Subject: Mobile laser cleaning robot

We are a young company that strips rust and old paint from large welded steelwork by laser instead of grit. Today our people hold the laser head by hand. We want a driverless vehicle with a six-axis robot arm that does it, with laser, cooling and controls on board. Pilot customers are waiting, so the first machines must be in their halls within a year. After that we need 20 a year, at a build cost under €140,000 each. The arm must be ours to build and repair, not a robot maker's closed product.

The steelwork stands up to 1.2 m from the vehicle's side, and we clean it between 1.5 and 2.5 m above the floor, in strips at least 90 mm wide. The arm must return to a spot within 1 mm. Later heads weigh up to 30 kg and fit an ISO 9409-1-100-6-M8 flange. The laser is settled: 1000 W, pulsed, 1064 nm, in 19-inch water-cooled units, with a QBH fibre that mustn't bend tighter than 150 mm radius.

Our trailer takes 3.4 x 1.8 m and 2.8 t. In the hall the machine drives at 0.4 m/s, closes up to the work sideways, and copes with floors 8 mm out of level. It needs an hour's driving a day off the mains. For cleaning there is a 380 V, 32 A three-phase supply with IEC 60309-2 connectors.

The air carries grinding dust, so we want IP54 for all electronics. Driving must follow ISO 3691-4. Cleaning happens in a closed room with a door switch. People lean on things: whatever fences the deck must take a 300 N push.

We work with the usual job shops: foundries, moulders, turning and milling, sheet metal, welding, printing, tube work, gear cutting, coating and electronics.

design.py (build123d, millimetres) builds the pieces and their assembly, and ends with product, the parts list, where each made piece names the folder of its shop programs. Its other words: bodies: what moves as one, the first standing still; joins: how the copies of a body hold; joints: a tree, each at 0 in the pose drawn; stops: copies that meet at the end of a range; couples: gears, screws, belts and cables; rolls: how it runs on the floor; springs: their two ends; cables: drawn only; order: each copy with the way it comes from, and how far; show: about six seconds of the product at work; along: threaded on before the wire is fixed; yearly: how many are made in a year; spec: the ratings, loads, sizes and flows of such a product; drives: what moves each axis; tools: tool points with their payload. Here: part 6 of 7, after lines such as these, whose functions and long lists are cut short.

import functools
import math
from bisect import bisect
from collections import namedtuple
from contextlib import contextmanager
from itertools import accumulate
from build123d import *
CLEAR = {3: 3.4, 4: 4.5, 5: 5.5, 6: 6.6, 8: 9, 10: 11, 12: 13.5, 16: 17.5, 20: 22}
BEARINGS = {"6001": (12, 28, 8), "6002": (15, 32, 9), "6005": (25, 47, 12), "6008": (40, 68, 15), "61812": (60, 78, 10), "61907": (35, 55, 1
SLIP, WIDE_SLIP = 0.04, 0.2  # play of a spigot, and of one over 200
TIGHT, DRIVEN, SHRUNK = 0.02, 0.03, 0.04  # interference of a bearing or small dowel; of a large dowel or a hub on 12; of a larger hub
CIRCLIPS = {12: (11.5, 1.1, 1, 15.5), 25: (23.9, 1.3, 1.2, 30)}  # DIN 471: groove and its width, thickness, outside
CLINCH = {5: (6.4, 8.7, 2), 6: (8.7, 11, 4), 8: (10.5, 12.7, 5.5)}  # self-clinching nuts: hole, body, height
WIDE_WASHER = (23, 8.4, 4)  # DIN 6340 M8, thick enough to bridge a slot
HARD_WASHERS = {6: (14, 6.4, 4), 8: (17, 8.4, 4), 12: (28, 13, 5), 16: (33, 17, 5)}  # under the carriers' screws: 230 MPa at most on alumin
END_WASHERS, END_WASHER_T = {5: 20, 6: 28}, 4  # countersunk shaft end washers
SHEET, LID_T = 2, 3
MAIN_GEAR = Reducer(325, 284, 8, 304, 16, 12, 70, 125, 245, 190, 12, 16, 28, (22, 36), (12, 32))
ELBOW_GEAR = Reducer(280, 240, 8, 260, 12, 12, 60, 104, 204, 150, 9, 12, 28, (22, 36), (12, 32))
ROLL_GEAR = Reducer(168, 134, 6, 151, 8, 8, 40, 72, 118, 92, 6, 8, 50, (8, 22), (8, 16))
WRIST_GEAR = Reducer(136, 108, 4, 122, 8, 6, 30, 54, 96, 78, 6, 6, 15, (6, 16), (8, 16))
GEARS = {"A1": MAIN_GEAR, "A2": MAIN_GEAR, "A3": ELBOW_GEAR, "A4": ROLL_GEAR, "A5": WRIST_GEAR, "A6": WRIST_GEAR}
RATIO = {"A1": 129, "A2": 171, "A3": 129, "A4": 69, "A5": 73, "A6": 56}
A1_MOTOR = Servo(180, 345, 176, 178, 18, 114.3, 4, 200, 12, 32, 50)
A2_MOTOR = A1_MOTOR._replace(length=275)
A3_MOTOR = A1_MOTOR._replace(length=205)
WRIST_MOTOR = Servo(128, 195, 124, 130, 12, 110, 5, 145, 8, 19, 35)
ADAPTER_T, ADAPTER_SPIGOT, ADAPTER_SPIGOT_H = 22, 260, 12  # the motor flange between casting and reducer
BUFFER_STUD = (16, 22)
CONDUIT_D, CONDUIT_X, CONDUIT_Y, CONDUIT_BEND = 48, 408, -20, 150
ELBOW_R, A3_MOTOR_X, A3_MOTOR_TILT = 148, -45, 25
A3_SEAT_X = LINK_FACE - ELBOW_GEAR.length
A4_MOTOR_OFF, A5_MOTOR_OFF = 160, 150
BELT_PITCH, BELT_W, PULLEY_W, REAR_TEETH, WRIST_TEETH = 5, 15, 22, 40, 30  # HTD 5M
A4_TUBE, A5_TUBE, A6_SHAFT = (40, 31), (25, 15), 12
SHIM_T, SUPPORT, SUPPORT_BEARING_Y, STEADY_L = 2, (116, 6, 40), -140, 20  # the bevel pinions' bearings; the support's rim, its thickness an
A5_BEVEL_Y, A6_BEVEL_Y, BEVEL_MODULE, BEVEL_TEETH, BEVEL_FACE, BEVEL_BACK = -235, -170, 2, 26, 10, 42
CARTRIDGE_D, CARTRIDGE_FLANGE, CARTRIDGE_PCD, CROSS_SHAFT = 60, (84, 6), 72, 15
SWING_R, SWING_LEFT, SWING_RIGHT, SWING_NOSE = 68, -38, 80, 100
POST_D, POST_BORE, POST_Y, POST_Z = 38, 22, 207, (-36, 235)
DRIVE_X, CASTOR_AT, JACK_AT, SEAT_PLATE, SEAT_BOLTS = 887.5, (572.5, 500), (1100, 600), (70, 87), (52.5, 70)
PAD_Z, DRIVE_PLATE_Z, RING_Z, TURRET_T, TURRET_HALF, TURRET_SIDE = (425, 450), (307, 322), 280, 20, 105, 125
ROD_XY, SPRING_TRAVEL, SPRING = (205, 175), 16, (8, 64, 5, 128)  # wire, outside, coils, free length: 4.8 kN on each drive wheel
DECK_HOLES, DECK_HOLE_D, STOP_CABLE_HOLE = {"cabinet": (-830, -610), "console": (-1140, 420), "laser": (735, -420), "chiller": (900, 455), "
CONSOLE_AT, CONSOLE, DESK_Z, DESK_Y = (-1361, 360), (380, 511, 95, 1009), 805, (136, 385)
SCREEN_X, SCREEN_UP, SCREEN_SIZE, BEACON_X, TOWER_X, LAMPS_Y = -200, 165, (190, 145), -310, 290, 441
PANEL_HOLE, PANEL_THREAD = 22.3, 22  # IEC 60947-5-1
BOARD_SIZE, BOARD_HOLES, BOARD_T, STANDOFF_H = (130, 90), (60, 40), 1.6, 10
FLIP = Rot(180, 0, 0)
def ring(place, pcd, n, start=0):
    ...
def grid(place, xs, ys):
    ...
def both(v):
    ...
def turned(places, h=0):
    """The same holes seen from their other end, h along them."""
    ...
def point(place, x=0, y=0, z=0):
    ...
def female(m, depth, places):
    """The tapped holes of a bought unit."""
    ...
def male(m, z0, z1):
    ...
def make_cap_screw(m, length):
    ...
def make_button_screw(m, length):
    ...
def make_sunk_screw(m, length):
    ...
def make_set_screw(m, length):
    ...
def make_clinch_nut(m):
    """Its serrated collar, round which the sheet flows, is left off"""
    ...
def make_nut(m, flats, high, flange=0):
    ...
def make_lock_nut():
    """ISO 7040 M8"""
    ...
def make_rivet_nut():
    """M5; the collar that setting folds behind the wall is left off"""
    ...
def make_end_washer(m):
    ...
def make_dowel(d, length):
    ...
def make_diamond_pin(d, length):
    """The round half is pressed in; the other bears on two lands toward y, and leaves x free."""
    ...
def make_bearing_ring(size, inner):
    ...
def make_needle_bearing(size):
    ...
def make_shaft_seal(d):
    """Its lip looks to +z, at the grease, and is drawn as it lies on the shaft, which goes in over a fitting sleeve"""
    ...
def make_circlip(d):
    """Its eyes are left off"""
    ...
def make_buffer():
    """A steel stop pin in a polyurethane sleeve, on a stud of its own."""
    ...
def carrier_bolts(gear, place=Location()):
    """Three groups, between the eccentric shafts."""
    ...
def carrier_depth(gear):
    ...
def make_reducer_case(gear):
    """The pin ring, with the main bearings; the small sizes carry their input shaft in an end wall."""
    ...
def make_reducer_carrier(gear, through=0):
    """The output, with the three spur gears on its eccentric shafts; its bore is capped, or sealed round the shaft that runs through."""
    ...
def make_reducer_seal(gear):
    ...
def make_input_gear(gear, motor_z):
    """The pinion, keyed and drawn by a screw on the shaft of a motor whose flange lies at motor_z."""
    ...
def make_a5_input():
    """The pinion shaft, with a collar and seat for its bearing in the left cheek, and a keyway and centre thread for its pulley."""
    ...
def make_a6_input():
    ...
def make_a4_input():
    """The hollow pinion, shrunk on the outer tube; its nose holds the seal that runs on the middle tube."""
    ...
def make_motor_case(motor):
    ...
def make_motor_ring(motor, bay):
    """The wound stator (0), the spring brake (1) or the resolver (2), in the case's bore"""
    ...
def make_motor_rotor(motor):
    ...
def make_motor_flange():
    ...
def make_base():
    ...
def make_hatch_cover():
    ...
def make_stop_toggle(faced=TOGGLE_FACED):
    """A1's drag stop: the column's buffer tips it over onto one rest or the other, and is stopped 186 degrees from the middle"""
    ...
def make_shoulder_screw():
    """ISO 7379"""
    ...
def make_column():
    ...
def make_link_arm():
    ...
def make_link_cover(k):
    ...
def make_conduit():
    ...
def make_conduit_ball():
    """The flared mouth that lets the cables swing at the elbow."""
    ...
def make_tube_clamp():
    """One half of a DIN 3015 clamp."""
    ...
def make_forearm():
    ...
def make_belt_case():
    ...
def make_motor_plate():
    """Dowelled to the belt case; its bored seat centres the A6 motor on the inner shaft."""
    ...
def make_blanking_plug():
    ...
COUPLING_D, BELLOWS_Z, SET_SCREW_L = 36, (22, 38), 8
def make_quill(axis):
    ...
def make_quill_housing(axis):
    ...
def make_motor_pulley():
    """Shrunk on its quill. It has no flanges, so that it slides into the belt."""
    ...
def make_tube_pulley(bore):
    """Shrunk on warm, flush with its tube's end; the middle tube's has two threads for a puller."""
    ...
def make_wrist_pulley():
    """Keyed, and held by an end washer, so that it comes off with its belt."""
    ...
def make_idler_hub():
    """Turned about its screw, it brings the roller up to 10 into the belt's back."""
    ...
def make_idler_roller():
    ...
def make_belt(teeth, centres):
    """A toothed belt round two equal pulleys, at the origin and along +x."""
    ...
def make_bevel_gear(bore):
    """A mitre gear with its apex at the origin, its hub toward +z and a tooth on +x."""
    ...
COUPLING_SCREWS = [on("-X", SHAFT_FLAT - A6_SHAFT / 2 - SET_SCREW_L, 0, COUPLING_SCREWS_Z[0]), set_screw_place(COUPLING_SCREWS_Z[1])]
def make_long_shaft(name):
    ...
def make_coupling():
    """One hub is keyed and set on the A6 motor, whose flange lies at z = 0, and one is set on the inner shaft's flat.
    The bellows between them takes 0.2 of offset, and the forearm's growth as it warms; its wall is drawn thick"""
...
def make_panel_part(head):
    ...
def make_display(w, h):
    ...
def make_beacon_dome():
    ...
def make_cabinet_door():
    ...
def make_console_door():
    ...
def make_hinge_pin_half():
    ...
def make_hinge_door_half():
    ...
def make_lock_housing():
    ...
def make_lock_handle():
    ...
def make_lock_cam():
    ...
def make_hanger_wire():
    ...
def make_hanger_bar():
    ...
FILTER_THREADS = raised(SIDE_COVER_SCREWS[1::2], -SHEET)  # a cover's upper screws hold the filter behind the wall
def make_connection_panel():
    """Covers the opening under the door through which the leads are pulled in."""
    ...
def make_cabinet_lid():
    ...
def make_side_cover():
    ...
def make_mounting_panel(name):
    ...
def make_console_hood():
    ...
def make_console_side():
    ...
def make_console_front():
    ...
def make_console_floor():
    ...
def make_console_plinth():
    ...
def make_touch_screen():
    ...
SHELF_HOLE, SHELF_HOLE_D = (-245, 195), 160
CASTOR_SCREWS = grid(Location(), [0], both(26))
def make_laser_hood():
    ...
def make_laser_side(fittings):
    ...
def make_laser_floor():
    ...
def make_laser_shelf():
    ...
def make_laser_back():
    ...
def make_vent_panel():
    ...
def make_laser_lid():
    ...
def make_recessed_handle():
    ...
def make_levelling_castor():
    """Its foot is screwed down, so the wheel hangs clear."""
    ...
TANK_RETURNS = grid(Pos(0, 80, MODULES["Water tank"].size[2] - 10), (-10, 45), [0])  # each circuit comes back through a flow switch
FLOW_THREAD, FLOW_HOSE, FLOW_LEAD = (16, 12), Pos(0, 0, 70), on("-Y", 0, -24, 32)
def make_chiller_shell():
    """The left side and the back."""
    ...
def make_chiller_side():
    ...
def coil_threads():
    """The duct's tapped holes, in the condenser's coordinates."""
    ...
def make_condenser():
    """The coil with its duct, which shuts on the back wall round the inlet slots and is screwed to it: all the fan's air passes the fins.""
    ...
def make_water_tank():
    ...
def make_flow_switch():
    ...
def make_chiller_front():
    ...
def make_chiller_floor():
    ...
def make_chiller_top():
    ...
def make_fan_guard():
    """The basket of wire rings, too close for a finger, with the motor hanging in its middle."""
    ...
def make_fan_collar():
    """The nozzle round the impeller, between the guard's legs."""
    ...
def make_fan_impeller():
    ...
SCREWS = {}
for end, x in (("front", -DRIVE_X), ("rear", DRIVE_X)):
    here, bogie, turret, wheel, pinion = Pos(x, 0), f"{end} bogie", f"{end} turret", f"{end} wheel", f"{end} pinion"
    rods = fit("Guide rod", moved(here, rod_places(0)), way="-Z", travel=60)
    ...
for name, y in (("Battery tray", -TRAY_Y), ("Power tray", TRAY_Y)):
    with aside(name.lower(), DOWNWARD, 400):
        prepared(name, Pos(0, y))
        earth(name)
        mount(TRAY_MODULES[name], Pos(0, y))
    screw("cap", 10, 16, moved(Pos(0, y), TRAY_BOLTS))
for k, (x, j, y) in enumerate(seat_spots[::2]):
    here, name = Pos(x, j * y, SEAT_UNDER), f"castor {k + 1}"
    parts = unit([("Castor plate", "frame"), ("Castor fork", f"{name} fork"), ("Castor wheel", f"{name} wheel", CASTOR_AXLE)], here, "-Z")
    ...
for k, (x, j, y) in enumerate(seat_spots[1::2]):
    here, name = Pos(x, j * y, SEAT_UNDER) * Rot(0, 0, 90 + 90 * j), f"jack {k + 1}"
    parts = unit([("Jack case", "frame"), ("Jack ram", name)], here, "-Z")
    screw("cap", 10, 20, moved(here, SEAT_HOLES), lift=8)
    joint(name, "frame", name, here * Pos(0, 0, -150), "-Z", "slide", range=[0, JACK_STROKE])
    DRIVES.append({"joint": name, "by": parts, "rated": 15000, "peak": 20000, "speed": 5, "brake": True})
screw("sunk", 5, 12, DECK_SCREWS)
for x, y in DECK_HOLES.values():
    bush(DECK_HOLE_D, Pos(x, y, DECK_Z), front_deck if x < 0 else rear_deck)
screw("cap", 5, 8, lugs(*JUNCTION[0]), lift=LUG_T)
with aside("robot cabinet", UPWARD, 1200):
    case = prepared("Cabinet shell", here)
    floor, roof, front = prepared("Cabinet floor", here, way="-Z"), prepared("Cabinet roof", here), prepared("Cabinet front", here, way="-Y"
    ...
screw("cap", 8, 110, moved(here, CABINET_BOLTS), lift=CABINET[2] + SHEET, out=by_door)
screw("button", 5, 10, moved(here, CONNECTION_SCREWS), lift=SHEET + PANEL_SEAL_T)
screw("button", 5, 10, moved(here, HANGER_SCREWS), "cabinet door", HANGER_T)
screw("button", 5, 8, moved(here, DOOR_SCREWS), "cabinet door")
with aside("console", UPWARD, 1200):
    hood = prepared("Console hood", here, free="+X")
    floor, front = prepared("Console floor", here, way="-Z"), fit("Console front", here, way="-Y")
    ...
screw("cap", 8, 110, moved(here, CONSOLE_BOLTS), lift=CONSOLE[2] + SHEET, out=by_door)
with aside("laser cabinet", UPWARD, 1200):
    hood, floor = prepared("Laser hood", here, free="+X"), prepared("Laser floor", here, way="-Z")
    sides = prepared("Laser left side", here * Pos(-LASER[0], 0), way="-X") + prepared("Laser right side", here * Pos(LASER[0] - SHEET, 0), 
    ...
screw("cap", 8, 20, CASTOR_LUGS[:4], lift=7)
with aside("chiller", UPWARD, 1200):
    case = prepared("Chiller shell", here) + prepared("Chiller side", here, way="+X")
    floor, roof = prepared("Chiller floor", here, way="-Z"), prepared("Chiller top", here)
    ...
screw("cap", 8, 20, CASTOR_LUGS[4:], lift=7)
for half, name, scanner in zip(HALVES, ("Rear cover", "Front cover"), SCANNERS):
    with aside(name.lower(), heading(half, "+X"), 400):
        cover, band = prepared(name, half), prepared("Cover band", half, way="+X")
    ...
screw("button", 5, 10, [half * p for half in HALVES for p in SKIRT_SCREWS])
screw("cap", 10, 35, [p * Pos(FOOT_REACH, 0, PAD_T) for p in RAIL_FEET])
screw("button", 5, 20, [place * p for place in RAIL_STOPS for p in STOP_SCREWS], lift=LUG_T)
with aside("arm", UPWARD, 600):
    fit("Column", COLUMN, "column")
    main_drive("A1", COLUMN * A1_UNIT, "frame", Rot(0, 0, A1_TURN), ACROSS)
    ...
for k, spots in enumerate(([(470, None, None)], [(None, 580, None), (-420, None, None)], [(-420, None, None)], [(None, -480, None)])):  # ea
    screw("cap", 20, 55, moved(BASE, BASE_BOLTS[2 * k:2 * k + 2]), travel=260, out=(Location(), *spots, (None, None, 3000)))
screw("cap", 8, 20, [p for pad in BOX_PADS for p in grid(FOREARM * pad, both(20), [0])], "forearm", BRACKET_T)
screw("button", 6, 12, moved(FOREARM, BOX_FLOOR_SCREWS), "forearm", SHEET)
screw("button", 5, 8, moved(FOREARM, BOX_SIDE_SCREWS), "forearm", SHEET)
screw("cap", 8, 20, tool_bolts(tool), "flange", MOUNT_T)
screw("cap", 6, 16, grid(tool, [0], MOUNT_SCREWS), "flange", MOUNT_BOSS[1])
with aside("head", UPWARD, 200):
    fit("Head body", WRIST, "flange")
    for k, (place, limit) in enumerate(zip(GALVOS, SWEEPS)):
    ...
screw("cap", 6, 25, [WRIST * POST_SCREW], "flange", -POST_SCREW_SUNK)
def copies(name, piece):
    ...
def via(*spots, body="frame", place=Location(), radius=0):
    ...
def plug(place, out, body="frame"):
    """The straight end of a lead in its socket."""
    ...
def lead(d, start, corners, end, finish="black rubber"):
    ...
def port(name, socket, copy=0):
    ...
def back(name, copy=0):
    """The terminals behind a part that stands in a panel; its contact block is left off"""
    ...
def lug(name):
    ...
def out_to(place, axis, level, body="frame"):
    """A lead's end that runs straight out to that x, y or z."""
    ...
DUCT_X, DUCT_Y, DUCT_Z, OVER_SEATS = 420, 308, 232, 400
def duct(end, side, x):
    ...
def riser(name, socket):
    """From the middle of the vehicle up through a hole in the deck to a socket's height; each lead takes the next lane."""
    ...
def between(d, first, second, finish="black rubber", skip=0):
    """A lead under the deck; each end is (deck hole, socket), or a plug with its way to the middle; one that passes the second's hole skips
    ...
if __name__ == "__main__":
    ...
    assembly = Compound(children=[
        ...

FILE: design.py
        *copies("Main switch", make_panel_part("isolator")),  # Main switch
        *copies("Panel nut", make_nut(PANEL_THREAD, 27, 6)),  # Panel nut
        *copies("Braking resistor", make_module("Braking resistor")),  # Braking resistor
        *copies("Cabinet lid", make_cabinet_lid()),  # Cabinet lid
        *copies("Button screw M5x8", make_button_screw(5, 8)),  # Button screw M5x8
        *copies("Side cover", make_side_cover()),  # Side cover
        *copies("Cap screw M8x110", make_cap_screw(8, 110)),  # Cap screw M8x110
        *copies("Connection panel", make_connection_panel()),  # Connection panel
        *copies("Cabinet door", make_cabinet_door()),  # Cabinet door
        *copies("Hinge pin half", make_hinge_pin_half()),  # Hinge pin half
        *copies("Hinge door half", make_hinge_door_half()),  # Hinge door half
        *copies("Lock housing", make_lock_housing()),  # Lock housing
        *copies("Lock handle", make_lock_handle()),  # Lock handle
        *copies("Lock cam", make_lock_cam()),  # Lock cam
        *copies("Status panel", make_display(190, 68)),  # Status panel
        *copies("Hanger bar", make_hanger_bar()),  # Hanger bar
        *copies("Hanger wire", make_hanger_wire()),  # Hanger wire
        *copies("Button screw M5x10", make_button_screw(5, 10)),  # Button screw M5x10
        *copies("Plinth spacer", make_sleeve(16, CLEAR[8], CONSOLE[2] - SHEET)),  # Plinth spacer
        *copies("Console plinth", make_console_plinth()),  # Console plinth
        *copies("Console hood", make_console_hood()),  # Console hood
        *copies("Console floor", make_console_floor()),  # Console floor
        *copies("Console front", make_console_front()),  # Console front
        *copies("Console side", make_console_side()),  # Console side
        *copies("Control panel", make_mounting_panel("Control panel")),  # Control panel
        *copies("Scan card", make_module("Scan card")),  # Scan card
        *copies("Safety controller", make_module("Safety controller")),  # Safety controller
        *copies("Air valve", make_module("Air valve")),  # Air valve
        *copies("Touch screen", make_touch_screen()),  # Touch screen
        *copies("Black button", make_panel_part("button")),  # Black button
        *copies("Green button", make_panel_part("button")),  # Green button
        *copies("Stop button", make_panel_part("stop")),  # Stop button
        *copies("Red button", make_panel_part("button")),  # Red button
        *copies("Yellow button", make_panel_part("button")),  # Yellow button
        *copies("Mode selector", make_panel_part("key")),  # Mode selector
        *copies("Network socket", make_panel_part("socket")),  # Network socket
        *copies("Pendant socket", make_panel_part("socket")),  # Pendant socket
        *copies("Beacon base", make_panel_part("beacon")),  # Beacon base
        *copies("Beacon dome", make_beacon_dome()),  # Beacon dome
        *copies("Tower body", make_panel_part("tower")),  # Tower body
        *copies("Tower green lens", make_sleeve(68, 52, 40)),  # Tower green lens
        *copies("Tower amber lens", make_sleeve(68, 52, 40)),  # Tower amber lens
        *copies("Tower red lens", make_sleeve(68, 52, 40)),  # Tower red lens
        *copies("Console door", make_console_door()),  # Console door
        *copies("Laser hood", make_laser_hood()),  # Laser hood
        *copies("Laser floor", make_laser_floor()),  # Laser floor
        *copies("Laser left side", make_laser_side(fittings=True)),  # Laser left side
        *copies("Laser right side", make_laser_side(fittings=False)),  # Laser right side
        *copies("Levelling castor", make_levelling_castor()),  # Levelling castor
        *copies("Cap screw M8x12", make_cap_screw(8, 12)),  # Cap screw M8x12
        *copies("Laser supply", make_module("Laser supply")),  # Laser supply
        *copies("Laser shelf", make_laser_shelf()),  # Laser shelf
        *copies("Cable bush 160", make_cable_bush(160)),  # Cable bush 160
        *copies("Laser module", make_module("Laser module")),  # Laser module
        *copies("Hose union", make_panel_part("union")),  # Hose union
        *copies("Key switch", make_panel_part("key")),  # Key switch
        *copies("Recessed handle", make_recessed_handle()),  # Recessed handle
        *copies("Laser back", make_laser_back()),  # Laser back
        *copies("Vent panel", make_vent_panel()),  # Vent panel
        *copies("Laser lid", make_laser_lid()),  # Laser lid
        *copies("Cap screw M8x20", make_cap_screw(8, 20)),  # Cap screw M8x20
        *copies("Chiller shell", make_chiller_shell()),  # Chiller shell
        *copies("Chiller side", make_chiller_side()),  # Chiller side
        *copies("Chiller floor", make_chiller_floor()),  # Chiller floor
        *copies("Chiller top", make_chiller_top()),  # Chiller top
        *copies("Chiller bearer", make_plain_tube("Chiller bearer")),  # Chiller bearer
        *copies("Drain valve", make_panel_part("drain")),  # Drain valve
        *copies("Level glass", make_panel_part("sight")),  # Level glass
        *copies("Filler cap", make_panel_part("filler")),  # Filler cap
        *copies("Condenser", make_condenser()),  # Condenser
        *copies("Water pump", make_module("Water pump")),  # Water pump
        *copies("Water tank", make_water_tank()),  # Water tank
        *copies("Flow switch", make_flow_switch()),  # Flow switch
        *copies("Compressor", make_module("Compressor")),  # Compressor
        *copies("Chiller starter", make_module("Chiller starter")),  # Chiller starter
        *copies("Chiller display", make_display(110, 130)),  # Chiller display
        *copies("Pressure gauge", make_panel_part("gauge")),  # Pressure gauge
        *copies("Reducing union", make_panel_part("reducing union")),  # Reducing union
        *copies("Fan guard", make_fan_guard()),  # Fan guard
        *copies("Fan collar", make_fan_collar()),  # Fan collar
        *copies("Fan impeller", make_fan_impeller()),  # Fan impeller
        *copies("Chiller front", make_chiller_front()),  # Chiller front
        *copies("Rear cover", make_end_cover(inlet=True)),  # Rear cover
        *copies("Cover band", make_cover_band()),  # Cover band
        *copies("Scanner shelf", make_scanner_shelf()),  # Scanner shelf
        *copies("Scanner plate", make_scanner_plate()),  # Scanner plate
        *copies("Sensor spacer", make_sleeve(10, CLEAR[5], SENSOR_DROP)),  # Sensor spacer
        *copies("Cap screw M5x35", make_cap_screw(5, 35)),  # Cap screw M5x35
        *copies("Inlet well", make_inlet_well()),  # Inlet well
        *copies("Supply isolator", make_isolator()),  # Supply isolator
        *copies("Battery isolator", make_isolator()),  # Battery isolator
        *copies("Interlock socket", make_panel_part("socket")),  # Interlock socket
        *copies("Laser scanner", make_laser_scanner()),  # Laser scanner
        *copies("Track sensor", make_module("Track sensor")),  # Track sensor
        *copies("Mains inlet", make_mains_inlet()),  # Mains inlet
        *copies("Plug switch", make_plug_switch()),  # Plug switch
        *copies("Switch plunger", make_switch_plunger()),  # Switch plunger
        *copies("Button screw M5x12", make_button_screw(5, 12)),  # Button screw M5x12
        *copies("Air coupling", make_panel_part("coupling")),  # Air coupling
        *copies("Bumper strip", make_bumper_strip()),  # Bumper strip
        *copies("Sunk screw M5x10", make_sunk_screw(5, 10)),  # Sunk screw M5x10
        *copies("Cable bush 10", make_cable_bush(10)),  # Cable bush 10
        *copies("Safety edge", make_safety_edge()),  # Safety edge
        *copies("Front cover", make_end_cover(inlet=False)),  # Front cover
        *copies("Side skirt", make_side_skirt()),  # Side skirt
        *copies("Corner panel", make_corner_panel()),  # Corner panel
        *copies("Low rail", make_plain_tube("Low rail")),  # Low rail
        *copies("Rail post", make_plain_tube("Rail post")),  # Rail post
        *copies("Rail bar", make_rail_bar()),  # Rail bar
        *copies("Top rail", make_top_rail()),  # Top rail
        *copies("Rear low rail", make_plain_tube("Rear low rail")),  # Rear low rail
        *copies("Rear top rail", make_plain_tube("Rear top rail")),  # Rear top rail
        *copies("Rail foot", make_rail_foot()),  # Rail foot
        *copies("Cap screw M10x35", make_cap_screw(10, 35)),  # Cap screw M10x35
        *copies("Rail plug", make_tube_plug("Top rail")),  # Rail plug
        *copies("Rivet nut M5", make_rivet_nut()),  # Rivet nut M5
        *copies("Stop station", make_stop_station()),  # Stop station
        *copies("Stop mushroom", make_stop_mushroom()),  # Stop mushroom
        *copies("Button screw M5x20", make_button_screw(5, 20)),  # Button screw M5x20
        *copies("Column", make_column()),  # Column
        *copies("Motor flange", make_motor_flange()),  # Motor flange
        *copies("A1 motor case", make_motor_case(A1_MOTOR)),  # A1 motor case
        *copies("A1 motor stator", make_motor_ring(A1_MOTOR, 0)),  # A1 motor stator
        *copies("A1 motor brake", make_motor_ring(A1_MOTOR, 1)),  # A1 motor brake
        *copies("A1 motor resolver", make_motor_ring(A1_MOTOR, 2)),  # A1 motor resolver
        *copies("A1 motor rotor", make_motor_rotor(A1_MOTOR)),  # A1 motor rotor
        *copies("Cap screw M12x30", make_cap_screw(12, 30)),  # Cap screw M12x30
        *copies("A1 input gear", make_input_gear(MAIN_GEAR, -ADAPTER_T - ADAPTER_SPIGOT_H)),  # A1 input gear
        *copies("Cap screw M12x35", make_cap_screw(12, 35)),  # Cap screw M12x35
        *copies("A1 reducer case", make_reducer_case(MAIN_GEAR)),  # A1 reducer case
        *copies("A1 reducer seal", make_reducer_seal(MAIN_GEAR)),  # A1 reducer seal
        *copies("A1 reducer carrier", make_reducer_carrier(MAIN_GEAR)),  # A1 reducer carrier
        *copies("Cap screw M12x110", make_cap_screw(12, 110)),  # Cap screw M12x110
        *copies("Base", make_base()),  # Base
        *copies("Cap screw M16x60", make_cap_screw(16, 60)),  # Cap screw M16x60
        *copies("Dowel 16x40", make_dowel(16, 40)),  # Dowel 16x40
        *copies("Diamond pin 16x40", make_diamond_pin(16, 40)),  # Diamond pin 16x40
        *copies("Diamond pin 12x32", make_diamond_pin(*MAIN_GEAR.dowel)),  # Diamond pin 12x32
        *copies("Diamond pin 8x16", make_diamond_pin(*WRIST_GEAR.dowel)),  # Diamond pin 8x16
        *copies("Dowel 8x16", make_dowel(8, 16)),  # Dowel 8x16
        *copies("Stop toggle", make_stop_toggle()),  # Stop toggle
        *copies("Shoulder screw", make_shoulder_screw()),  # Shoulder screw
        *copies("Hatch cover", make_hatch_cover()),  # Hatch cover
        *copies("A2 motor case", make_motor_case(A2_MOTOR)),  # A2 motor case
        *copies("A2 motor stator", make_motor_ring(A2_MOTOR, 0)),  # A2 motor stator
        *copies("A2 motor brake", make_motor_ring(A2_MOTOR, 1)),  # A2 motor brake
        *copies("A2 motor resolver", make_motor_ring(A2_MOTOR, 2)),  # A2 motor resolver
        *copies("A2 motor rotor", make_motor_rotor(A2_MOTOR)),  # A2 motor rotor
        *copies("A2 input gear", make_input_gear(MAIN_GEAR, -ADAPTER_T - ADAPTER_SPIGOT_H)),  # A2 input gear
        *copies("A2 reducer case", make_reducer_case(MAIN_GEAR)),  # A2 reducer case
        *copies("A2 reducer seal", make_reducer_seal(MAIN_GEAR)),  # A2 reducer seal
        *copies("A2 reducer carrier", make_reducer_carrier(MAIN_GEAR)),  # A2 reducer carrier
        *copies("Buffer", make_buffer()),  # Buffer
        *copies("A1 buffer", make_buffer()),  # A1 buffer
        *copies("Link arm", make_link_arm()),  # Link arm
        *copies("Forearm", make_forearm()),  # Forearm
        *copies("A3 motor case", make_motor_case(A3_MOTOR)),  # A3 motor case
        *copies("A3 motor stator", make_motor_ring(A3_MOTOR, 0)),  # A3 motor stator
        *copies("A3 motor brake", make_motor_ring(A3_MOTOR, 1)),  # A3 motor brake
        *copies("A3 motor resolver", make_motor_ring(A3_MOTOR, 2)),  # A3 motor resolver
        *copies("A3 motor rotor", make_motor_rotor(A3_MOTOR)),  # A3 motor rotor
        *copies("A3 input gear", make_input_gear(ELBOW_GEAR, A3_MOTOR_X - A3_SEAT_X)),  # A3 input gear
        *copies("A3 reducer case", make_reducer_case(ELBOW_GEAR)),  # A3 reducer case
        *copies("A3 reducer seal", make_reducer_seal(ELBOW_GEAR)),  # A3 reducer seal
        *copies("A3 reducer carrier", make_reducer_carrier(ELBOW_GEAR)),  # A3 reducer carrier
        *copies("Cap screw M12x80", make_cap_screw(12, 80)),  # Cap screw M12x80
        *copies("Bearing 6008 outer", make_bearing_ring("6008", inner=False)),  # Bearing 6008 outer
        *copies("Bearing 6008 inner", make_bearing_ring("6008", inner=True)),  # Bearing 6008 inner
        *copies("A4 tube", make_long_shaft("A4 tube")),  # A4 tube
        *copies("A4 input gear", make_a4_input()),  # A4 input gear
        *copies("Shaft seal 25", make_shaft_seal(A5_TUBE[0])),  # Shaft seal 25
        *copies("Needle bearing HK2512", make_needle_bearing("HK2512")),  # Needle bearing HK2512
        *copies("A4 reducer case", make_reducer_case(ROLL_GEAR)),  # A4 reducer case
        *copies("A4 reducer seal", make_reducer_seal(ROLL_GEAR)),  # A4 reducer seal
        *copies("A4 reducer carrier", make_reducer_carrier(ROLL_GEAR, through=A5_TUBE[0])),  # A4 reducer carrier
        *copies("Cap screw M8x55", make_cap_screw(8, 55)),  # Cap screw M8x55
        *copies("Dowel 8x24", make_dowel(8, 24)),  # Dowel 8x24
        *copies("Diamond pin 8x24", make_diamond_pin(8, 24)),  # Diamond pin 8x24
        *copies("Belt case", make_belt_case()),  # Belt case
        *copies("A4 tube pulley", make_tube_pulley(A4_TUBE[0])),  # A4 tube pulley
        *copies("Wrist housing", make_wrist_housing()),  # Wrist housing
        *copies("Bearing 6005 outer", make_bearing_ring("6005", inner=False)),  # Bearing 6005 outer
        *copies("Bearing 6005 inner", make_bearing_ring("6005", inner=True)),  # Bearing 6005 inner
        *copies("A5 tube", make_long_shaft("A5 tube")),  # A5 tube
        *copies("Bearing spacer", make_sleeve(*BEARING_SPACER)),  # Bearing spacer
        *copies("Steady bush", make_sleeve(A5_TUBE[1] - SLIP, A6_SHAFT + 0.1, STEADY_L)),  # Steady bush
        *copies("Circlip 25", make_circlip(25)),  # Circlip 25
        *copies("Shim ring", make_sleeve(30, A5_TUBE[0] + 0.1, SHIM_T)),  # Shim ring
        *copies("Needle bearing HK1210", make_needle_bearing("HK1210")),  # Needle bearing HK1210
        *copies("Shaft seal 12", make_shaft_seal(A6_SHAFT)),  # Shaft seal 12
        *copies("A5 tube pulley", make_tube_pulley(A5_TUBE[0])),  # A5 tube pulley
        *copies("Bevel gear 25", make_bevel_gear(25 - SHRUNK)),  # Bevel gear 25
        *copies("A6 shaft", make_long_shaft("A6 shaft")),  # A6 shaft
        *copies("Circlip 12", make_circlip(12)),  # Circlip 12
        *copies("Shaft support", make_shaft_support()),  # Shaft support
        *copies("Bearing 6001 outer", make_bearing_ring("6001", inner=False)),  # Bearing 6001 outer
        *copies("Bearing 6001 inner", make_bearing_ring("6001", inner=True)),  # Bearing 6001 inner
        *copies("A6 coupling", make_coupling()),  # A6 coupling
        *copies("Bevel gear 12", make_bevel_gear(12 - DRIVEN)),  # Bevel gear 12
        *copies("Wrist lid", make_wrist_lid()),  # Wrist lid
        *copies("Cap screw M5x12", make_cap_screw(5, 12)),  # Cap screw M5x12
        *copies("Motor plate", make_motor_plate()),  # Motor plate
        *copies("Wrist motor case", make_motor_case(WRIST_MOTOR)),  # Wrist motor case
        *copies("Wrist motor stator", make_motor_ring(WRIST_MOTOR, 0)),  # Wrist motor stator
        *copies("Wrist motor brake", make_motor_ring(WRIST_MOTOR, 1)),  # Wrist motor brake
        *copies("Wrist motor resolver", make_motor_ring(WRIST_MOTOR, 2)),  # Wrist motor resolver
        *copies("Wrist motor rotor", make_motor_rotor(WRIST_MOTOR)),  # Wrist motor rotor
        *copies("A4 quill housing", make_quill_housing("A4")),  # A4 quill housing
        *copies("A5 quill housing", make_quill_housing("A5")),  # A5 quill housing
        *copies("Bearing 61907 outer", make_bearing_ring("61907", inner=False)),  # Bearing 61907 outer
        *copies("Bearing 61907 inner", make_bearing_ring("61907", inner=True)),  # Bearing 61907 inner
        *copies("A4 quill", make_quill("A4")),  # A4 quill
        *copies("A5 quill", make_quill("A5")),  # A5 quill
        *copies("Set screw M6x8", make_set_screw(6, 8)),  # Set screw M6x8
        *copies("Motor pulley", make_motor_pulley()),  # Motor pulley
        *copies("Port plug", make_set_screw(10, 10)),  # Port plug
        *copies("A4 belt", make_belt(REAR_TEETH, A4_MOTOR_OFF)),  # A4 belt
        *copies("A5 belt", make_belt(REAR_TEETH, A5_MOTOR_OFF)),  # A5 belt
        *copies("Cap screw M8x160", make_cap_screw(8, 160)),  # Cap screw M8x160
        *copies("Wide washer M8", make_sleeve(*WIDE_WASHER)),  # Wide washer M8
        *copies("Lock nut M8", make_lock_nut()),  # Lock nut M8
        *copies("Blanking plug", make_blanking_plug()),  # Blanking plug
        *copies("Left cheek", make_cheek(left=True)),  # Left cheek
        *copies("Cartridge", make_cartridge()),  # Cartridge
        *copies("Bearing 6002 outer", make_bearing_ring("6002", inner=False)),  # Bearing 6002 outer
        *copies("Bearing 6002 inner", make_bearing_ring("6002", inner=True)),  # Bearing 6002 inner
        *copies("Cross shaft", make_cross_shaft()),  # Cross shaft
        *copies("Parallel key", make_parallel_key()),  # Parallel key
        *copies("Bevel gear 15", make_bevel_gear(15 - SHRUNK)),  # Bevel gear 15
        *copies("Cap screw M5x16", make_cap_screw(5, 16)),  # Cap screw M5x16
        *copies("Swing housing", make_swing_housing()),  # Swing housing
        *copies("A5 reducer case", make_reducer_case(WRIST_GEAR)),  # A5 reducer case
        *copies("A5 reducer seal", make_reducer_seal(WRIST_GEAR)),  # A5 reducer seal
        *copies("A5 reducer carrier", make_reducer_carrier(WRIST_GEAR, through=WRIST_GEAR.pinion)),  # A5 reducer carrier
        *copies("A5 input shaft", make_a5_input()),  # A5 input shaft
        *copies("Cap screw M6x40", make_cap_screw(6, 40)),  # Cap screw M6x40
        *copies("A6 reducer case", make_reducer_case(WRIST_GEAR)),  # A6 reducer case
        *copies("A6 reducer seal", make_reducer_seal(WRIST_GEAR)),  # A6 reducer seal
        *copies("A6 reducer carrier", make_reducer_carrier(WRIST_GEAR)),  # A6 reducer carrier
        *copies("A6 input shaft", make_a6_input()),  # A6 input shaft
        *copies("Input sleeve", make_input_sleeve()),  # Input sleeve
        *copies("Spacer ring", make_sleeve(19, CROSS_SHAFT + 0.1, CARTRIDGE_FLANGE[1])),  # Spacer ring
        *copies("Trunnion", make_trunnion()),  # Trunnion
        *copies("Sunk screw M5x16", make_sunk_screw(5, 16)),  # Sunk screw M5x16
        *copies("Right cheek", make_cheek(left=False)),  # Right cheek
        *copies("Bearing 61812 outer", make_bearing_ring("61812", inner=False)),  # Bearing 61812 outer
        *copies("Bearing 61812 inner", make_bearing_ring("61812", inner=True)),  # Bearing 61812 inner
        *copies("Wrist pulley", make_wrist_pulley()),  # Wrist pulley
        *copies("End washer M5", make_end_washer(5)),  # End washer M5
        *copies("A5 wrist belt", make_belt(WRIST_TEETH, -A5_BEVEL_Y)),  # A5 wrist belt
        *copies("Idler hub", make_idler_hub()),  # Idler hub
        *copies("Idler roller", make_idler_roller()),  # Idler roller
        *copies("Cap screw M6x35", make_cap_screw(6, 35)),  # Cap screw M6x35
        *copies("Cheek cover", make_cheek_cover()),  # Cheek cover
        *copies("A6 wrist belt", make_belt(WRIST_TEETH, -A6_BEVEL_Y)),  # A6 wrist belt
        *copies("Tool flange", make_tool_flange()),  # Tool flange
        *copies("Hard washer M6", make_sleeve(*HARD_WASHERS[6])),  # Hard washer M6
        *copies("Hard washer M8", make_sleeve(*HARD_WASHERS[8])),  # Hard washer M8
        *copies("Hard washer M12", make_sleeve(*HARD_WASHERS[12])),  # Hard washer M12
        *copies("Hard washer M16", make_sleeve(*HARD_WASHERS[16])),  # Hard washer M16
        *copies("Cap screw M8x40", make_cap_screw(8, 40)),  # Cap screw M8x40
        *copies("Cap screw M12x55", make_cap_screw(12, 55)),  # Cap screw M12x55
        *copies("Cap screw M16x65", make_cap_screw(16, 65)),  # Cap screw M16x65
        *copies("Shoulder cover", make_link_cover(0)),  # Shoulder cover
        *copies("Button screw M6x12", make_button_screw(6, 12)),  # Button screw M6x12
        *copies("Elbow cover", make_link_cover(1)),  # Elbow cover
        *copies("Tube clamp", make_tube_clamp()),  # Tube clamp
        *copies("Conduit", make_conduit()),  # Conduit
        *copies("Conduit ball", make_conduit_ball()),  # Conduit ball
        *copies("Cable bush 44", make_cable_bush(44)),  # Cable bush 44
        *copies("Cap screw M6x75", make_cap_screw(6, 75)),  # Cap screw M6x75
        *copies("Cap screw M20x55", make_cap_screw(20, 55)),  # Cap screw M20x55
        *copies("Box bracket", make_box_bracket()),  # Box bracket
        *copies("Clinch nut M6", make_clinch_nut(6)),  # Clinch nut M6
        *copies("Box floor", make_box_floor()),  # Box floor
        *copies("Box wall", make_box_wall()),  # Box wall
        *copies("Box top", make_box_top()),  # Box top
        *copies("Tool mount", make_tool_mount()),  # Tool mount
        *copies("Post", make_post()),  # Post
        *copies("Cable bush 22", make_cable_bush(22)),  # Cable bush 22
        *copies("Cap screw M6x16", make_cap_screw(6, 16)),  # Cap screw M6x16
        *copies("Head body", make_head_body()),  # Head body
        *copies("Galvo case", make_galvo_case()),  # Galvo case
        *copies("Galvo mirror", make_galvo_mirror()),  # Galvo mirror
        *copies("Set screw M5x10", make_set_screw(5, 10)),  # Set screw M5x10
        *copies("Field lens", make_field_lens()),  # Field lens
        *copies("Cap screw M4x12", make_cap_screw(4, 12)),  # Cap screw M4x12
        *copies("Collimator", make_collimator()),  # Collimator
        *copies("Range sensor", make_range_sensor()),  # Range sensor
        *copies("Suction tube", make_suction_tube()),  # Suction tube
        *copies("Cap screw M6x25", make_cap_screw(6, 25)),  # Cap screw M6x25
    ])

ORANGE, WHITE, DARK, BLACK, GREY, BLUE = "#ff6a24 paint", "#f7f7f7 paint", "#3c3c3c paint", "#1c1c1c paint", "#a9abad paint", "#2166e0 paint"

MADE = {  # material and finish: pieces
    ("structural steel S355", "#55585c paint"): ["Side beam", "Lower beam", "Frame post", "Main cross beam", "End cross beam", "Plate beam", "Drive beam", "Nose arm", "Nose beam", "Wheel seat", "Arm plate", "Drive pad",
                                                 "Wheel pad", "Bolt pad", "Turret top", "Turret side", "Stop toggle"],
    ("mild steel S235", "#55585c paint"): ["Battery tray", "Power tray", "Drive plate"],
    ("mild steel S235", GREY): ["Front deck", "Middle deck", "Rear deck"],
    ("mild steel S235", ORANGE): ["Top rail", "Low rail", "Rail post", "Rear top rail", "Rear low rail", "Rail bar", "Corner panel", "Rail foot", "Bumper strip"],
    ("mild steel S235", DARK): ["Cabinet foot", "Hanger wire", "Hanger bar"],
    ("mild steel S235", BLACK): ["Conduit", "Box bracket", "Hatch cover"],
    ("mild steel S235", WHITE): ["Chiller bearer", "Scanner plate"],
    ("steel DC01", ORANGE): ["Front cover", "Rear cover", "Inlet well", "Cover band", "Cabinet door"],
    ("steel DC01", WHITE): ["Side skirt", "Scanner shelf", "Console hood", "Console side", "Console front", "Console floor", "Console door", "Laser hood", "Laser left side", "Laser right side", "Laser floor",
                            "Laser shelf", "Laser back", "Chiller shell", "Chiller side", "Chiller front", "Chiller floor", "Chiller top"],
    ("steel DC01", DARK): ["Cabinet shell", "Cabinet front", "Cabinet floor", "Cabinet roof", "Cabinet lid", "Side cover", "Connection panel", "Console plinth"],
    ("steel DC01", BLUE): ["Vent panel", "Laser lid"],
    ("galvanised steel DX51D", "zinc steel"): ["Drive plate panel", "Control panel"],
    ("aluminium 5052-H32", ORANGE): ["Box floor", "Box wall", "Box top", "Shoulder cover", "Elbow cover", "Wrist lid", "Motor plate"],
    ("ductile iron", BLACK): ["Base"],
    ("ductile iron", ORANGE): ["Column"],
    ("aluminium A356", ORANGE): ["Link arm", "Forearm", "Belt case", "Wrist housing", "Swing housing"],
    ("aluminium 6061-T6", ORANGE): ["Left cheek", "Right cheek", "Cheek cover"],
    ("aluminium 6061-T6", "aluminium"): ["A4 quill housing", "A5 quill housing", "Cartridge", "Input sleeve", "Shaft support", "Bearing spacer", "Tool mount", "Post", "Head body", "Suction tube"],
    ("steel C45", "blackened steel"): ["Motor flange", "Trunnion", "Tool flange", "Steering pinion"],
    ("case-hardening steel 16MnCr5", "blackened steel"): ["Guide rod"],
    ("alloy steel 42CrMo4", "steel"): ["A4 tube", "A4 quill", "A5 quill", "Cross shaft"],
    ("hardened shaft steel", "steel"): ["A5 tube", "A6 shaft"],
    ("spring steel", "blackened steel"): ["Drive spring"],
    ("FR4", "green plastic"): ["Output board"],
}


def bought(name, finish, kg, material="steel", **more):
    return {"bought": name, "material": material, "finish": finish, "grams": round(1000 * kg, 1), **more}


PIECES = {name: {"folder": name.lower().replace(" ", "_"), "material": material, "finish": finish} for (material, finish), names in MADE.items() for name in names}
PIECES["Guide rod"]["threads"] = male(20, PAD_Z[1] - 1, PAD_Z[0] + 4)
PIECES |= {name: {"bought": standard} for name, standard in SCREWS.items()}
PIECES["Dowel 8x24"] = {"bought": "ISO2338 8x24"}
PIECES["Lock nut M8"] = {"bought": "ISO7040 M8"}
PIECES |= {f"Clinch nut M{m}": {"bought": f"CLINCH M{m}"} for m in (5, 6)}
PIECES |= {name: bought(m.bought, m.finish, m.kg) for name, m in MODULES.items()}
for kind, rating, kg in (("A1", "5 kW 20 N m", 30), ("A2", "4.5 kW 20 N m", 25), ("A3", "3 kW 14 N m", 18), ("Wrist", "1.2 kW 4.5 N m", 7)):
    for part, share, finish in (("case", 0.25, "#26282a paint"), ("stator", 0.42, "copper"), ("brake", 0.1, "blackened steel"), ("resolver", 0.03, "aluminium"), ("rotor", 0.2, "steel")):
        PIECES[f"{kind} motor {part}"] = bought(f"AC servo motor 400 V {rating} with 24 V spring brake and resolver", finish, share * kg)
    if kind != "Wrist":
        PIECES[f"{kind} motor rotor"]["threads"] = female(12, 28, [Pos(0, 0, A1_MOTOR.shaft_l)])
REDUCERS = {"A1": (320, 44), "A2": (320, 44), "A3": (160, 26), "A4": (27, 7), "A5": (25, 3.8), "A6": (25, 3.8)}
for axis, (size, kg) in REDUCERS.items():
    gear = GEARS[axis]
    name = f"cycloidal reducer size {size}, {RATIO[axis]} to 1, grease-filled, with main bearings and lip seal"
    PIECES[f"{axis} reducer case"] = bought(name, BLACK if axis == "A1" else ORANGE, 0.4 * kg)
    PIECES[f"{axis} reducer seal"] = bought(name, "#4a2a22 rubber", 0.003 * kg, "rubber FKM")
    PIECES[f"{axis} reducer carrier"] = bought(name, "ground steel", 0.57 * kg, threads=female(gear.out_m, carrier_depth(gear), carrier_bolts(gear, Pos(0, 0, gear.length))))
    PIECES[f"{axis} input {'shaft' if gear == WRIST_GEAR else 'gear'}"] = bought(name, "ground steel", 0.012 * kg)
PIECES["A5 input shaft"]["threads"] = female(5, 14, [Pos(0, 0, SHAFT_END + SWING_LEFT)])
for size, (bore, outside, width) in BEARINGS.items():
    kg = 4.5e-6 * (outside**2 - bore**2) * width
    if size.startswith("HK"):
        PIECES[f"Needle bearing {size}"] = bought(f"drawn-cup needle bearing {size}", "ground steel", kg)
    else:
        PIECES |= {f"Bearing {size} {part}": bought(f"ball bearing {size}-2RS, {bore} x {outside} x {width}", "ground steel", share * kg, "bearing steel") for part, share in (("outer", 0.72), ("inner", 0.28))}
PIECES |= {f"Bevel gear {bore}": bought(f"hardened mitre gear module {BEVEL_MODULE}, {BEVEL_TEETH} teeth, bore {bore}", "steel", 0.17) for bore in (12, 15, 25)}
for name, teeth, centres in (("A4 belt", REAR_TEETH, A4_MOTOR_OFF), ("A5 belt", REAR_TEETH, A5_MOTOR_OFF), ("A5 wrist belt", WRIST_TEETH, -A5_BEVEL_Y), ("A6 wrist belt", WRIST_TEETH, -A6_BEVEL_Y)):
    PIECES[name] = bought(f"timing belt HTD 5M, {BELT_W} wide, endless, {teeth * BELT_PITCH + 2 * centres} long", "black rubber", 0.03, "rubber", flexible=True)
for name, teeth, bore, kg in (("A4 tube pulley", REAR_TEETH, 40, 0.31), ("A5 tube pulley", REAR_TEETH, 25, 0.44), ("Motor pulley", REAR_TEETH, "35, no flanges", 0.28), ("Wrist pulley", WRIST_TEETH, "15 with keyway", 0.25)):
    PIECES[name] = bought(f"steel timing pulley HTD 5M, {teeth} teeth, bore {bore}", "steel", kg)
BARREL = [{"male": True, "d": PANEL_THREAD, "pitch": 1.5, "from": [0, 0, 0], "to": [0, 0, -12]}]
for name, what, finish, kg in (
        *((f"{colour} button", f"push button 22 mm, {colour.lower()}, 1 NO, 24 V", f"{colour.lower()} plastic", 0.05) for colour in ("Black", "Green", "Red", "Yellow")),
        ("Stop button", "emergency stop button 22 mm, twist release, 2 NC", "red plastic", 0.09), ("Main switch", "main isolator switch 400 V 32 A, 3-pole", "black plastic", 0.25),
        ("Status panel", "controller status display 24 V", "#444444 plastic", 0.2), ("Chiller display", "two-circuit temperature controller with flow and phase alarms", "black plastic", 0.3),
        ("Pressure gauge", "pressure gauge 63 mm, 0 to 6 bar", "stainless steel", 0.15), ("Hose union", "bulkhead hose union for 12 mm hose", "stainless steel", 0.1),
        ("Reducing union", "bulkhead reducing union, 12 mm hose to 6 mm hose", "stainless steel", 0.1),
        ("Air coupling", "bulkhead air coupling plug for 6 mm hose", "brass", 0.08), ("Beacon base", "LED beacon 24 V 3 W", "white plastic", 0.25),
        ("Tower body", "light tower 24 V 6 W, three colours", "white plastic", 0.5), ("Lock housing", "quarter-turn lock with key-locked lever handle", "#444444 plastic", 0.08),
        ("Key switch", "key switch 22 mm, 2 NO, 24 V, key comes out when off", "black plastic", 0.07), ("Interlock socket", "4-pole socket 22 mm for the work room's door interlock, 24 V", "black plastic", 0.04),
        ("Mode selector", "key selector switch 22 mm, teach or automatic, 2 NO + 2 NC, 24 V, key comes out in both", "black plastic", 0.07), ("Network socket", "RJ45 panel socket 22 mm, IP65", "black plastic", 0.03),
        ("Pendant socket", "17-pole socket 22 mm for the teach pendant: 24 V, data, two stop and two enabling channels, with bridging cap", "black plastic", 0.06),
        ("Filler cap", "filler neck with vented screw cap and strainer, for 16 mm hose", "white plastic", 0.06), ("Level glass", "bulkhead water level sight glass", "stainless steel", 0.06),
        ("Drain valve", "bulkhead drain cock for 12 mm hose", "stainless steel", 0.12)):
    PIECES[name] = bought(what, finish, kg, "brass" if name in ("Hose union", "Reducing union", "Pressure gauge", "Air coupling", "Level glass", "Drain valve") else "PA6", threads=BARREL)
WHEEL_MOTOR, STEERING_MOTOR = "planetary servo gear motor 48 V 1.5 kW, 70 to 1, with brake and encoder", "planetary servo gear motor 48 V 400 W, 50 to 1, with brake and encoder"
SLEWING_RING, CASTOR, JACK = "slewing ring bearing 110 x 276, module 3, 90 teeth", "heavy swivel castor 203 x 75 polyurethane, 250 high, 900 kg", "levelling actuator 15 kN, stroke 80, with 48 V motor and self-locking screw"
GALVO, HINGE, AXIAL_FAN, RAIL_STOP = "galvanometer servo motor 24 V with mirror for a 10 mm beam", "weld-on hinge 12 x 72", "fan motor 380 V 180 W with 400 mm impeller, nozzle and basket guard", "emergency stop station, twist release, 2 NC"
IDLER_UNIT = "eccentric belt idler 30 x 18 on needle bearings"
POSITION_SWITCH = "safety position switch 24 V with roller plunger, stroke 6, 2 NC with positive opening, IP67"
FILTER_FAN, OUTLET_FILTER = "filter fan 24 V 6 W, 55 m3/h, IP54, with gasket, mat and finger guard, for a 125 opening", "outlet filter cassette 464 x 106, IP54, with gasket and mat"
PIECES |= {
    **{f"Dowel {d}x{long}": bought(f"hardened dowel pin ISO 8734 {d} x {long}", "ground steel", 6.1e-6 * d * d * long) for d, long in ((16, 40), (8, 16))},
    **{f"Diamond pin {d}x{long}": bought(f"hardened diamond locating pin {d} x {long}, shank m6, head {d - SLIP:g}", "ground steel", 5.2e-6 * d * d * long) for d, long in ((16, 40), (8, 24), MAIN_GEAR.dowel, WRIST_GEAR.dowel)},
    **{f"Circlip {d}": bought(f"circlip DIN 471 {d} x {sizes[2]}", "blackened steel", d * d / 330000, "spring steel", flexible=True) for d, sizes in CIRCLIPS.items()},
    "Shim ring": bought("steel shim ring 25 x 30 x 2, chosen to set the mesh", "steel", 0.003), "Spacer ring": bought("steel spacer ring 15 x 19 x 6", "steel", 0.005),
    "Shaft seal 25": bought("radial shaft seal DIN 3760 A 25 x 35 x 7, FKM", "#4a2a22 rubber", 0.006, "rubber FKM"),
    "Shaft seal 12": bought("radial shaft seal G 12 x 16 x 3 for drawn-cup seats, NBR", "black rubber", 0.0006, "rubber NBR"),
    "Steady bush": bought("sintered bronze bush 12 x 15 x 20", "brass", 0.009, "sintered bronze"),
    **{f"Hard washer M{m}": bought(f"hardened washer {d} x {bore} x {t} for M{m}, 45 HRC", "blackened steel", 6.2e-6 * (d * d - bore * bore) * t) for m, (d, bore, t) in HARD_WASHERS.items()},
    "Wide washer M8": bought("hardened clamping washer DIN 6340 M8, 23 x 4", "zinc steel", 0.011), "Sensor spacer": bought("plastic spacer sleeve 10 x 5.5 x 24", "black plastic", 0.002, "PA6-GF30"),
    "Blanking plug": bought("rubber blanking plug for a 40 hole", "black rubber", 0.006, "rubber EPDM"),
    "Shoulder screw": bought("shoulder screw ISO 7379 20 x 20, M16, class 12.9", "blackened steel", 0.15, threads=male(BUFFER_STUD[0], 0, -BUFFER_STUD[1])),
    "Supply isolator": bought("lockable main isolator switch 400 V 40 A, 4-pole, flange 75 x 75", "red plastic", 0.35, "PA6"),
    "Battery isolator": bought("lockable battery isolator switch 48 V 300 A, flange 75 x 75", "red plastic", 0.4, "PA6"),
    "Condenser": PIECES["Condenser"] | {"threads": female(5, 8, coil_threads())},
    "Water tank": PIECES["Water tank"] | {"threads": female(FLOW_THREAD[0], FLOW_THREAD[1] + 4, TANK_RETURNS)},
    "Flow switch": bought("water flow switch 24 V with temperature probe, shut while water flows, for 12 mm hose", "brass", 0.15, "brass", threads=male(FLOW_THREAD[0], 0, -FLOW_THREAD[1])),
    "Panel nut": bought("panel nut M22 x 1.5", "zinc steel", 0.012, threads=[{"male": False, "d": PANEL_THREAD, "pitch": 1.5, "from": [0, 0, 0], "to": [0, 0, 6]}]),
    "Standoff": bought("hexagon standoff M3 x 10, male and female", "brass", 0.002, "brass", threads=male(3, 0, -6) + female(3, 7, [Pos(0, 0, STANDOFF_H)])),
    "Guide bush": bought("centre-flange plain linear bearing 30 x 45 x 123, PTFE-lined", "zinc steel", 1.05),
    "Clinch nut M8": bought("self-clinching nut M8 for a 10.5 hole", "zinc steel", 0.004, threads=female(8, CLINCH[8][2] + 0.9, [Pos(0, 0, CLINCH[8][2])])),
    "Rivet nut M5": bought("blind rivet nut M5, flat head, sheet 0.5-3, steel", "zinc steel", 0.002, threads=female(5, 5.5, [Pos(0, 0, -6.5)])),
    "Earth stud": bought("earth weld stud M6 x 16 with contact flange 15", "copper", 0.003, "mild steel S235", threads=male(6, 2, 16)),
    "Earth lug": bought("crimp ring terminal M6, 4-6 mm2", "tin", 0.002, "copper"),
    "Earth nut": bought("serrated flange nut M6, DIN 6923", "zinc steel", 0.004, threads=female(6, 6, [Pos(0, 0, 6)])),
    **{f"End washer M{m}": bought(f"countersunk shaft end washer {d} x {END_WASHER_T} for M{m}", "blackened steel", d * d / 45000) for m, d in END_WASHERS.items()},
    "Parallel key": bought("parallel key DIN6885 A 5 x 5 x 16", "steel", 0.003, "steel C45"),
    "Port plug": bought("socket screw plug M10 x 10, with sealing patch", "blackened steel", 0.005, threads=male(10, 0, -10)),
    "Idler hub": bought(IDLER_UNIT, "zinc steel", 0.07), "Idler roller": bought(IDLER_UNIT, "steel", 0.04),
    "Foot spacer": bought("steel spacer sleeve 16 x 9 x 84", "zinc steel", 0.09), "Plinth spacer": bought("steel spacer sleeve 16 x 9 x 93", "zinc steel", 0.1),
    "Rail plug": bought("ribbed tube plug 60 x 40", "#ff6a24 plastic", 0.014, "LDPE"), "Foot plug": bought("ribbed tube plug 90 x 40", "black plastic", 0.02, "LDPE"),
    "Mains inlet": bought("three-phase panel inlet IEC 60309, 380 V 32 A, 5-pole, flange 75 x 75", "red plastic", 0.25, "PA6"),
    "Plug switch": bought(POSITION_SWITCH, "yellow plastic", 0.08, "PA6"), "Switch plunger": bought(POSITION_SWITCH, "steel", 0.02),
    **{f"Cable bush {d}": bought(f"rubber cable bush for a {d} hole", "black rubber", d / 10000, "rubber EPDM") for d in (10, 16, POST_BORE, CONDUIT_D - 2 * SHEET, DECK_HOLE_D, SHELF_HOLE_D)},
    "Stop washer": bought("shaft end washer 40 x 5 for M10", "zinc steel", 0.045),
    "Cable cleat": bought("split cable cleat for a 14 and a 9 mm lead", "black plastic", 0.02, "PA6-GF30"),
    "Slewing outer ring": bought(SLEWING_RING, "steel", 4.8, threads=female(8, 18, OUTER_RING_BOLTS)),
    "Slewing inner ring": bought(SLEWING_RING, "steel", 3.7, threads=female(8, 18, INNER_RING_BOLTS)),
    "Wheel motor case": bought(WHEEL_MOTOR, BLACK, 14),
    "Wheel motor output": bought(WHEEL_MOTOR, "steel", 2.6, threads=female(10, 20, ring(Pos(0, 0, WHEEL_SEAT), 76, 6))),
    "Drive wheel": bought("polyurethane drive wheel 250 x 80 on a cast-iron flange hub, 1400 kg", "#8a6a55 rubber", 9, "polyurethane"),
    "Steering motor case": bought(STEERING_MOTOR, BLACK, 4.2),
    "Steering motor shaft": bought(STEERING_MOTOR, "steel", 0.3, threads=female(6, 16, [Pos(0, 0, PINION_SEAT - 0.5)])),
    "Castor plate": bought(CASTOR, "zinc steel", 1.7), "Castor fork": bought(CASTOR, "zinc steel", 2.6), "Castor wheel": bought(CASTOR, "#8a6a55 rubber", 6, "polyurethane"),
    "Jack case": bought(JACK, BLACK, 7.5), "Jack ram": bought(JACK, "zinc steel", 3.2),
    "Laser scanner": bought("safety laser scanner 24 V, 270 degrees", "black plastic", 0.7, "PC", threads=female(5, 10, turned(SCANNER_SCREWS))),
    "Safety edge": bought("pressure-sensitive safety edge 16 x 22, 24 V", "white rubber", 0.8, "rubber EPDM"),
    **{name: bought("steel stop pin 40 x 55 with polyurethane sleeve and stud M16 x 22, class 10.9", finish, 0.45, threads=male(BUFFER_STUD[0], 0, -BUFFER_STUD[1]))
       for name, finish in (("Buffer", "#ff6a24 rubber"), ("A1 buffer", "black rubber"))},
    "A6 coupling": bought("metal bellows coupling 36 x 48, 15 N m, bores 19 with keyway and 12", "stainless steel", 0.22, threads=female(6, SET_SCREW_L, COUPLING_SCREWS)),
    "Tube clamp": bought("tube clamp half DIN 3015, 48 mm", "black plastic", 0.05, "PP"),
    "Conduit ball": bought("ball cuff for 48 mm conduit", "black plastic", 0.11, "PA6"),
    "Galvo case": bought(GALVO, BLACK, 0.06), "Galvo mirror": bought(GALVO, "chrome", 0.006),
    "Field lens": bought("f-theta lens 254 mm, fused silica, with window and air knife", "black anodised aluminium", 0.32, "aluminium"),
    "Collimator": bought("water-cooled collimator with QBH fibre plug", "aluminium", 0.45, "aluminium"),
    "Range sensor": bought("laser range sensor 24 V", "aluminium", 0.25, "aluminium", threads=male(8, 0, -8)),
    "Hinge pin half": bought(HINGE, "#555555 paint", 0.04, "mild steel S235"), "Hinge door half": bought(HINGE, "#555555 paint", 0.03, "mild steel S235"),
    "Lock handle": bought(PIECES["Lock housing"]["bought"], DARK, 0.1, "zinc"), "Lock cam": bought(PIECES["Lock housing"]["bought"], "zinc steel", 0.03),
    "Cabinet fan": bought(FILTER_FAN, "black plastic", 0.55, "PBT-GF30"), "Inlet filter mat": bought(FILTER_FAN, "#444444 plastic", 0.005, "felt"),
    "Outlet filter": bought(OUTLET_FILTER, BLACK, 0.4, "aluminium", threads=female(5, 9, FILTER_THREADS)), "Outlet filter mat": bought(OUTLET_FILTER, "#222222 plastic", 0.015, "felt"),
    **{f"{name} door seal": bought("self-adhesive hollow door seal 12 x 15, from the roll", "black rubber", 0.15, "rubber EPDM") for name in ("Cabinet", "Console")},
    "Panel seal": bought("self-adhesive sealing tape 26 x 2, from the roll", "black rubber", 0.015, "foam"),
    **{name: bought(f"multi-cable membrane grommet for a {d} hole, IP54", "black rubber", d / 4000, "rubber EPDM") for name, d in (("Floor grommet", DECK_HOLE_D), ("Console grommet", DECK_HOLE_D), ("Roof grommet", 40))},
    "Touch screen": bought("touch screen 7 inch 24 V", "#3a3a3a plastic", 0.7, "ABS", threads=female(5, 7, grid(FLIP, both(SCREEN_SIZE[0] / 2 - 9), both(SCREEN_SIZE[1] / 2 - 9)))),
    "Beacon dome": bought(PIECES["Beacon base"]["bought"], "#ee1122 plastic", 0.1, "PC"),
    **{f"Tower {name} lens": bought(PIECES["Tower body"]["bought"], f"{colour} plastic", 0.06, "PC") for name, colour in (("green", "#5fe05f"), ("amber", "#ffae00"), ("red", "#ee1122"))},
    "Recessed handle": bought("recessed handle 112 x 122", "#b5b5b5 plastic", 0.07, "ABS"),
    "Levelling castor": bought("levelling castor with bolt-down foot, 120 high, 250 kg", "#e6e6e6 paint", 1.1, "aluminium", threads=female(8, 12, CASTOR_SCREWS)),
    "Fan guard": bought(AXIAL_FAN, BLACK, 4.2), "Fan collar": bought(AXIAL_FAN, WHITE, 0.6), "Fan impeller": bought(AXIAL_FAN, BLACK, 1.5),
    "Stop station": bought(RAIL_STOP, "#e6e6e6 plastic", 0.08, "PC"), "Stop mushroom": bought(RAIL_STOP, "red plastic", 0.03, "PC"),
}

# Rails: 380 V 32 A three-phase from the mains inlet, through the lockable supply isolator and the distribution's breaker and fuses, to the chiller, the console, the battery charger,
# by the console's contactor to the laser, and by the transformer to the robot cabinet; 565 V 25 A from the supply module to both servo packs.
# 48 V from the battery, through its 250 A fuse and the lockable battery isolator: by the drive contactor and two 70 mm2 cores to the wheel driver, by an 80 A fuse and two 16 mm2 cores to the vehicle controller.
# 24 V 10 A from the vehicle controller's converter: safety controller, scanners, lamps and air valve, which so work with the mains plug pulled.
# 24 V 20 A from the mains: a power supply in the robot cabinet for computer, pendant, brakes, fans and status panel, and one in the console for scan card and screen.
# A1 to A3: first servo pack, A4 to A6: second servo pack, each by a motor cable with two brake cores, which the cabinet's output board switches.
# Resolvers: a signal cable each to the junction box, and a bus from there to the robot computer.
# Wheel and steering motors, with their brakes and encoders: wheel driver, one hybrid cable each. Jacks and track sensors: vehicle controller. Mirrors and range sensor: scan card.
# Safety controller, two channels each: console stop, four rail stops, both scanners, both safety edges, the laser's key switch, the work room's door interlock,
# the pendant's stop and enabling switch, the mode selector, the chiller's ready relay and the switch at the mains inlet.
# It drops the wheel driver's and the jacks' STO and the drive contactor, the robot's STO and contactor, and the laser's interlock and contactor. The console's buttons go to it too.
# With the mains connector on, the wheel driver has neither STO nor contactor, while the jacks still work. In teach mode the arm moves only while it is enabled, at 250 mm/s at most.
# Fieldbus from the robot computer to the scan card (beam on, power, scan width; ready, fault, range) and to the vehicle controller (arm folded; parked and level).
# Compressor, pump, heater and fan of the chiller: its starter, switched by the temperature controller. The starter reads both flow switches, the tank's level and temperature and the refrigerant's pressure;
# it stops a dry pump or an overloaded compressor, and its ready relay opens on any of these faults or without power, which takes the laser's interlock and contactor.
# Earth: from the distribution's bar to a stud on the frame, the rear cover and each tray, cabinet, mounting panel, shelf and door; the motor cables earth the arm.
# Air: the site's 6 to 8 bar from the coupling beside the mains inlet, through the air valve, to the field lens's air knife.
PALE, EARTH = "#dcdcdc rubber", "#9acd32 rubber"
mains = {name: out_to(port("Transformer", name), "Y", 200) for name in SOCKETS["Transformer"]}
battery = {name: out_to(port("Battery", name), "Y", -200) for name in SOCKETS["Battery"]}
driver = {name: out_to(port("Wheel driver", name), "Z", 260) for name in SOCKETS["Wheel driver"]}
vehicle = {name: out_to(port("Vehicle controller", name), "Z", 310) for name in SOCKETS["Vehicle controller"]}
safety = {name: ("console", port("Safety controller", name)) for name in SOCKETS["Safety controller"]}
earths = [mains[f"earth {k + 1}"] for k in range(8)]


def out_of_tray(end):
    """From a plug on top of a module to the open side of its tray."""
    x, y, z = end[-1].at
    return end + via((x, 240, z))


# Supplies
switched = {name: [out_to(WELL_UNITS[name] * p, "X", 1310) for p in ISOLATOR_TERMINALS] for name in ("Supply isolator", "Battery isolator")}
lead(18, out_to(back("Mains inlet"), "X", 1310), [], switched["Supply isolator"][1])
lead(18, switched["Supply isolator"][0], via(*duct(1, 1, 1310)[::-1]), mains["mains"])
lead(14, mains["cabinet"], riser("cabinet", Pos(0, 0, 1320)), out_to(back("Main switch"), "Y", -610))
between(12, mains["laser"], ("console", port("Contactor", "line", 1)))
between(12, ("console", port("Contactor", "load", 1)), ("laser", port("Laser supply", "mains")))
lead(10, mains["chiller"], riser("chiller", Pos(0, 0, 1060)), out_to(port("Chiller starter", "mains"), "Z", 1060))
between(8, mains["console"], ("console", port("Power supply", "mains", 1)))
lead(10, mains["charger"], [], battery["charger"])
for k, (name, end) in enumerate(zip(("to isolator", "from isolator"), switched["Battery isolator"][::-1])):
    lead(16, out_to(port("Battery", name), "Y", -200 + 18 * k), via(*duct(1, -1, 1310), place=Pos(0, 0, -18 * k)), end)
for pole in ("plus", "minus"):
    lead(16, battery[f"drive {pole}"], [], out_of_tray(driver[pole]))
    lead(9, battery[f"control {pole}"], [], out_of_tray(vehicle[pole]))
lead(6, vehicle["bus"], [], driver["bus"])
between(7, out_of_tray(vehicle["24 V"]), safety["supply"])

# Earth leads
lead(4, earths.pop(), via((-165, 270, point(lug("Arm plate"))[2])), plug(lug("Arm plate"), 25), EARTH)
x, y, z = point(lug("Rear cover"), z=34)
lead(4, earths.pop(), via(*duct(1, 1, 1350), (x - 60, y, z)), plug(lug("Rear cover"), 34), EARTH)
for name in TRAY_MODULES:
    start, (x, y, z) = earths.pop(), point(lug(name), z=80)
    lead(4, start, via((x, math.copysign(230, y), z + 50), (x, y, z + 50)), plug(lug(name), 80), EARTH)
for name in ("cabinet", "console", "laser", "chiller"):
    end = lug(f"{name.title()} floor")
    over = Pos(0, 0, 70) * end * Pos(0, 0, 30)
    lead(4, earths.pop(), riser(name, over) + via(point(over)), plug(end, 30), EARTH)
for name, panel, place, bar in (("Cabinet door", "Drive plate panel", CABINET_PLACE, [out_to(port("Mains filter", f"earth {k}"), "Y", -545) for k in (1, 2)]),
                                ("Console door", "Control panel", CONSOLE_PLACE, [out_to(port("Power supply", f"earth {k}", 1), "X", -1070) for k in (1, 2)])):
    x, y, z = point(place.inverse() * lug(panel), z=30)
    lead(4, bar[0], via((x, point(place.inverse(), *bar[0][1].at)[1], z), place=place), plug(lug(panel), 30), EARTH)
    x, y, z = point(place.inverse() * lug(name), z=30)
    lead(4, bar[1], via((x, 150, 170), (x, 60, 170), place=place) + via((x, 60, z), body=name.lower(), place=place), plug(lug(name), 30, name.lower()), EARTH)

# Wheels, jacks and track sensors
for end, side in (("front", -1), ("rear", 1)):
    here, turret = Pos(side * DRIVE_X, 0), f"{end} turret"
    in_cleat, over_plate, foot = point(CLEAT_PLACE, z=CLEAT[2] / 2)[2], PAD_Z[0] - 25, -side * (ROD_XY[0] + 85)
    for name, corners, socket in (("wheel", [(165, 150, 190), (110, 355, 150)], plug(here * AXLE * WHEEL_SOCKET, 60, turret)),
                                  ("steering", [(165, -150, 150), (110, -250, 118)], plug(here * STEER_MOTOR * STEERING_SOCKET, 45, turret))):
        d, y = TURRET_LEADS[name]  # torsion cables, free over the 650 from the foot of their rise to the cleat: 150 degrees a metre at full lock
        fixed = via(duct(side, 1, 0)[0]) + via((foot, y, DUCT_Z), (foot, y, over_plate), place=here)
        down = via((0, y, over_plate), body=f"{end} bogie", place=here, radius=50) + via((0, y, RING_Z + 12), (70, y, in_cleat), (165, y, in_cleat), *corners, body=turret, place=here, radius=50)
        lead(d, out_of_tray(driver[f"{end} {name}"]), fixed + down, socket)
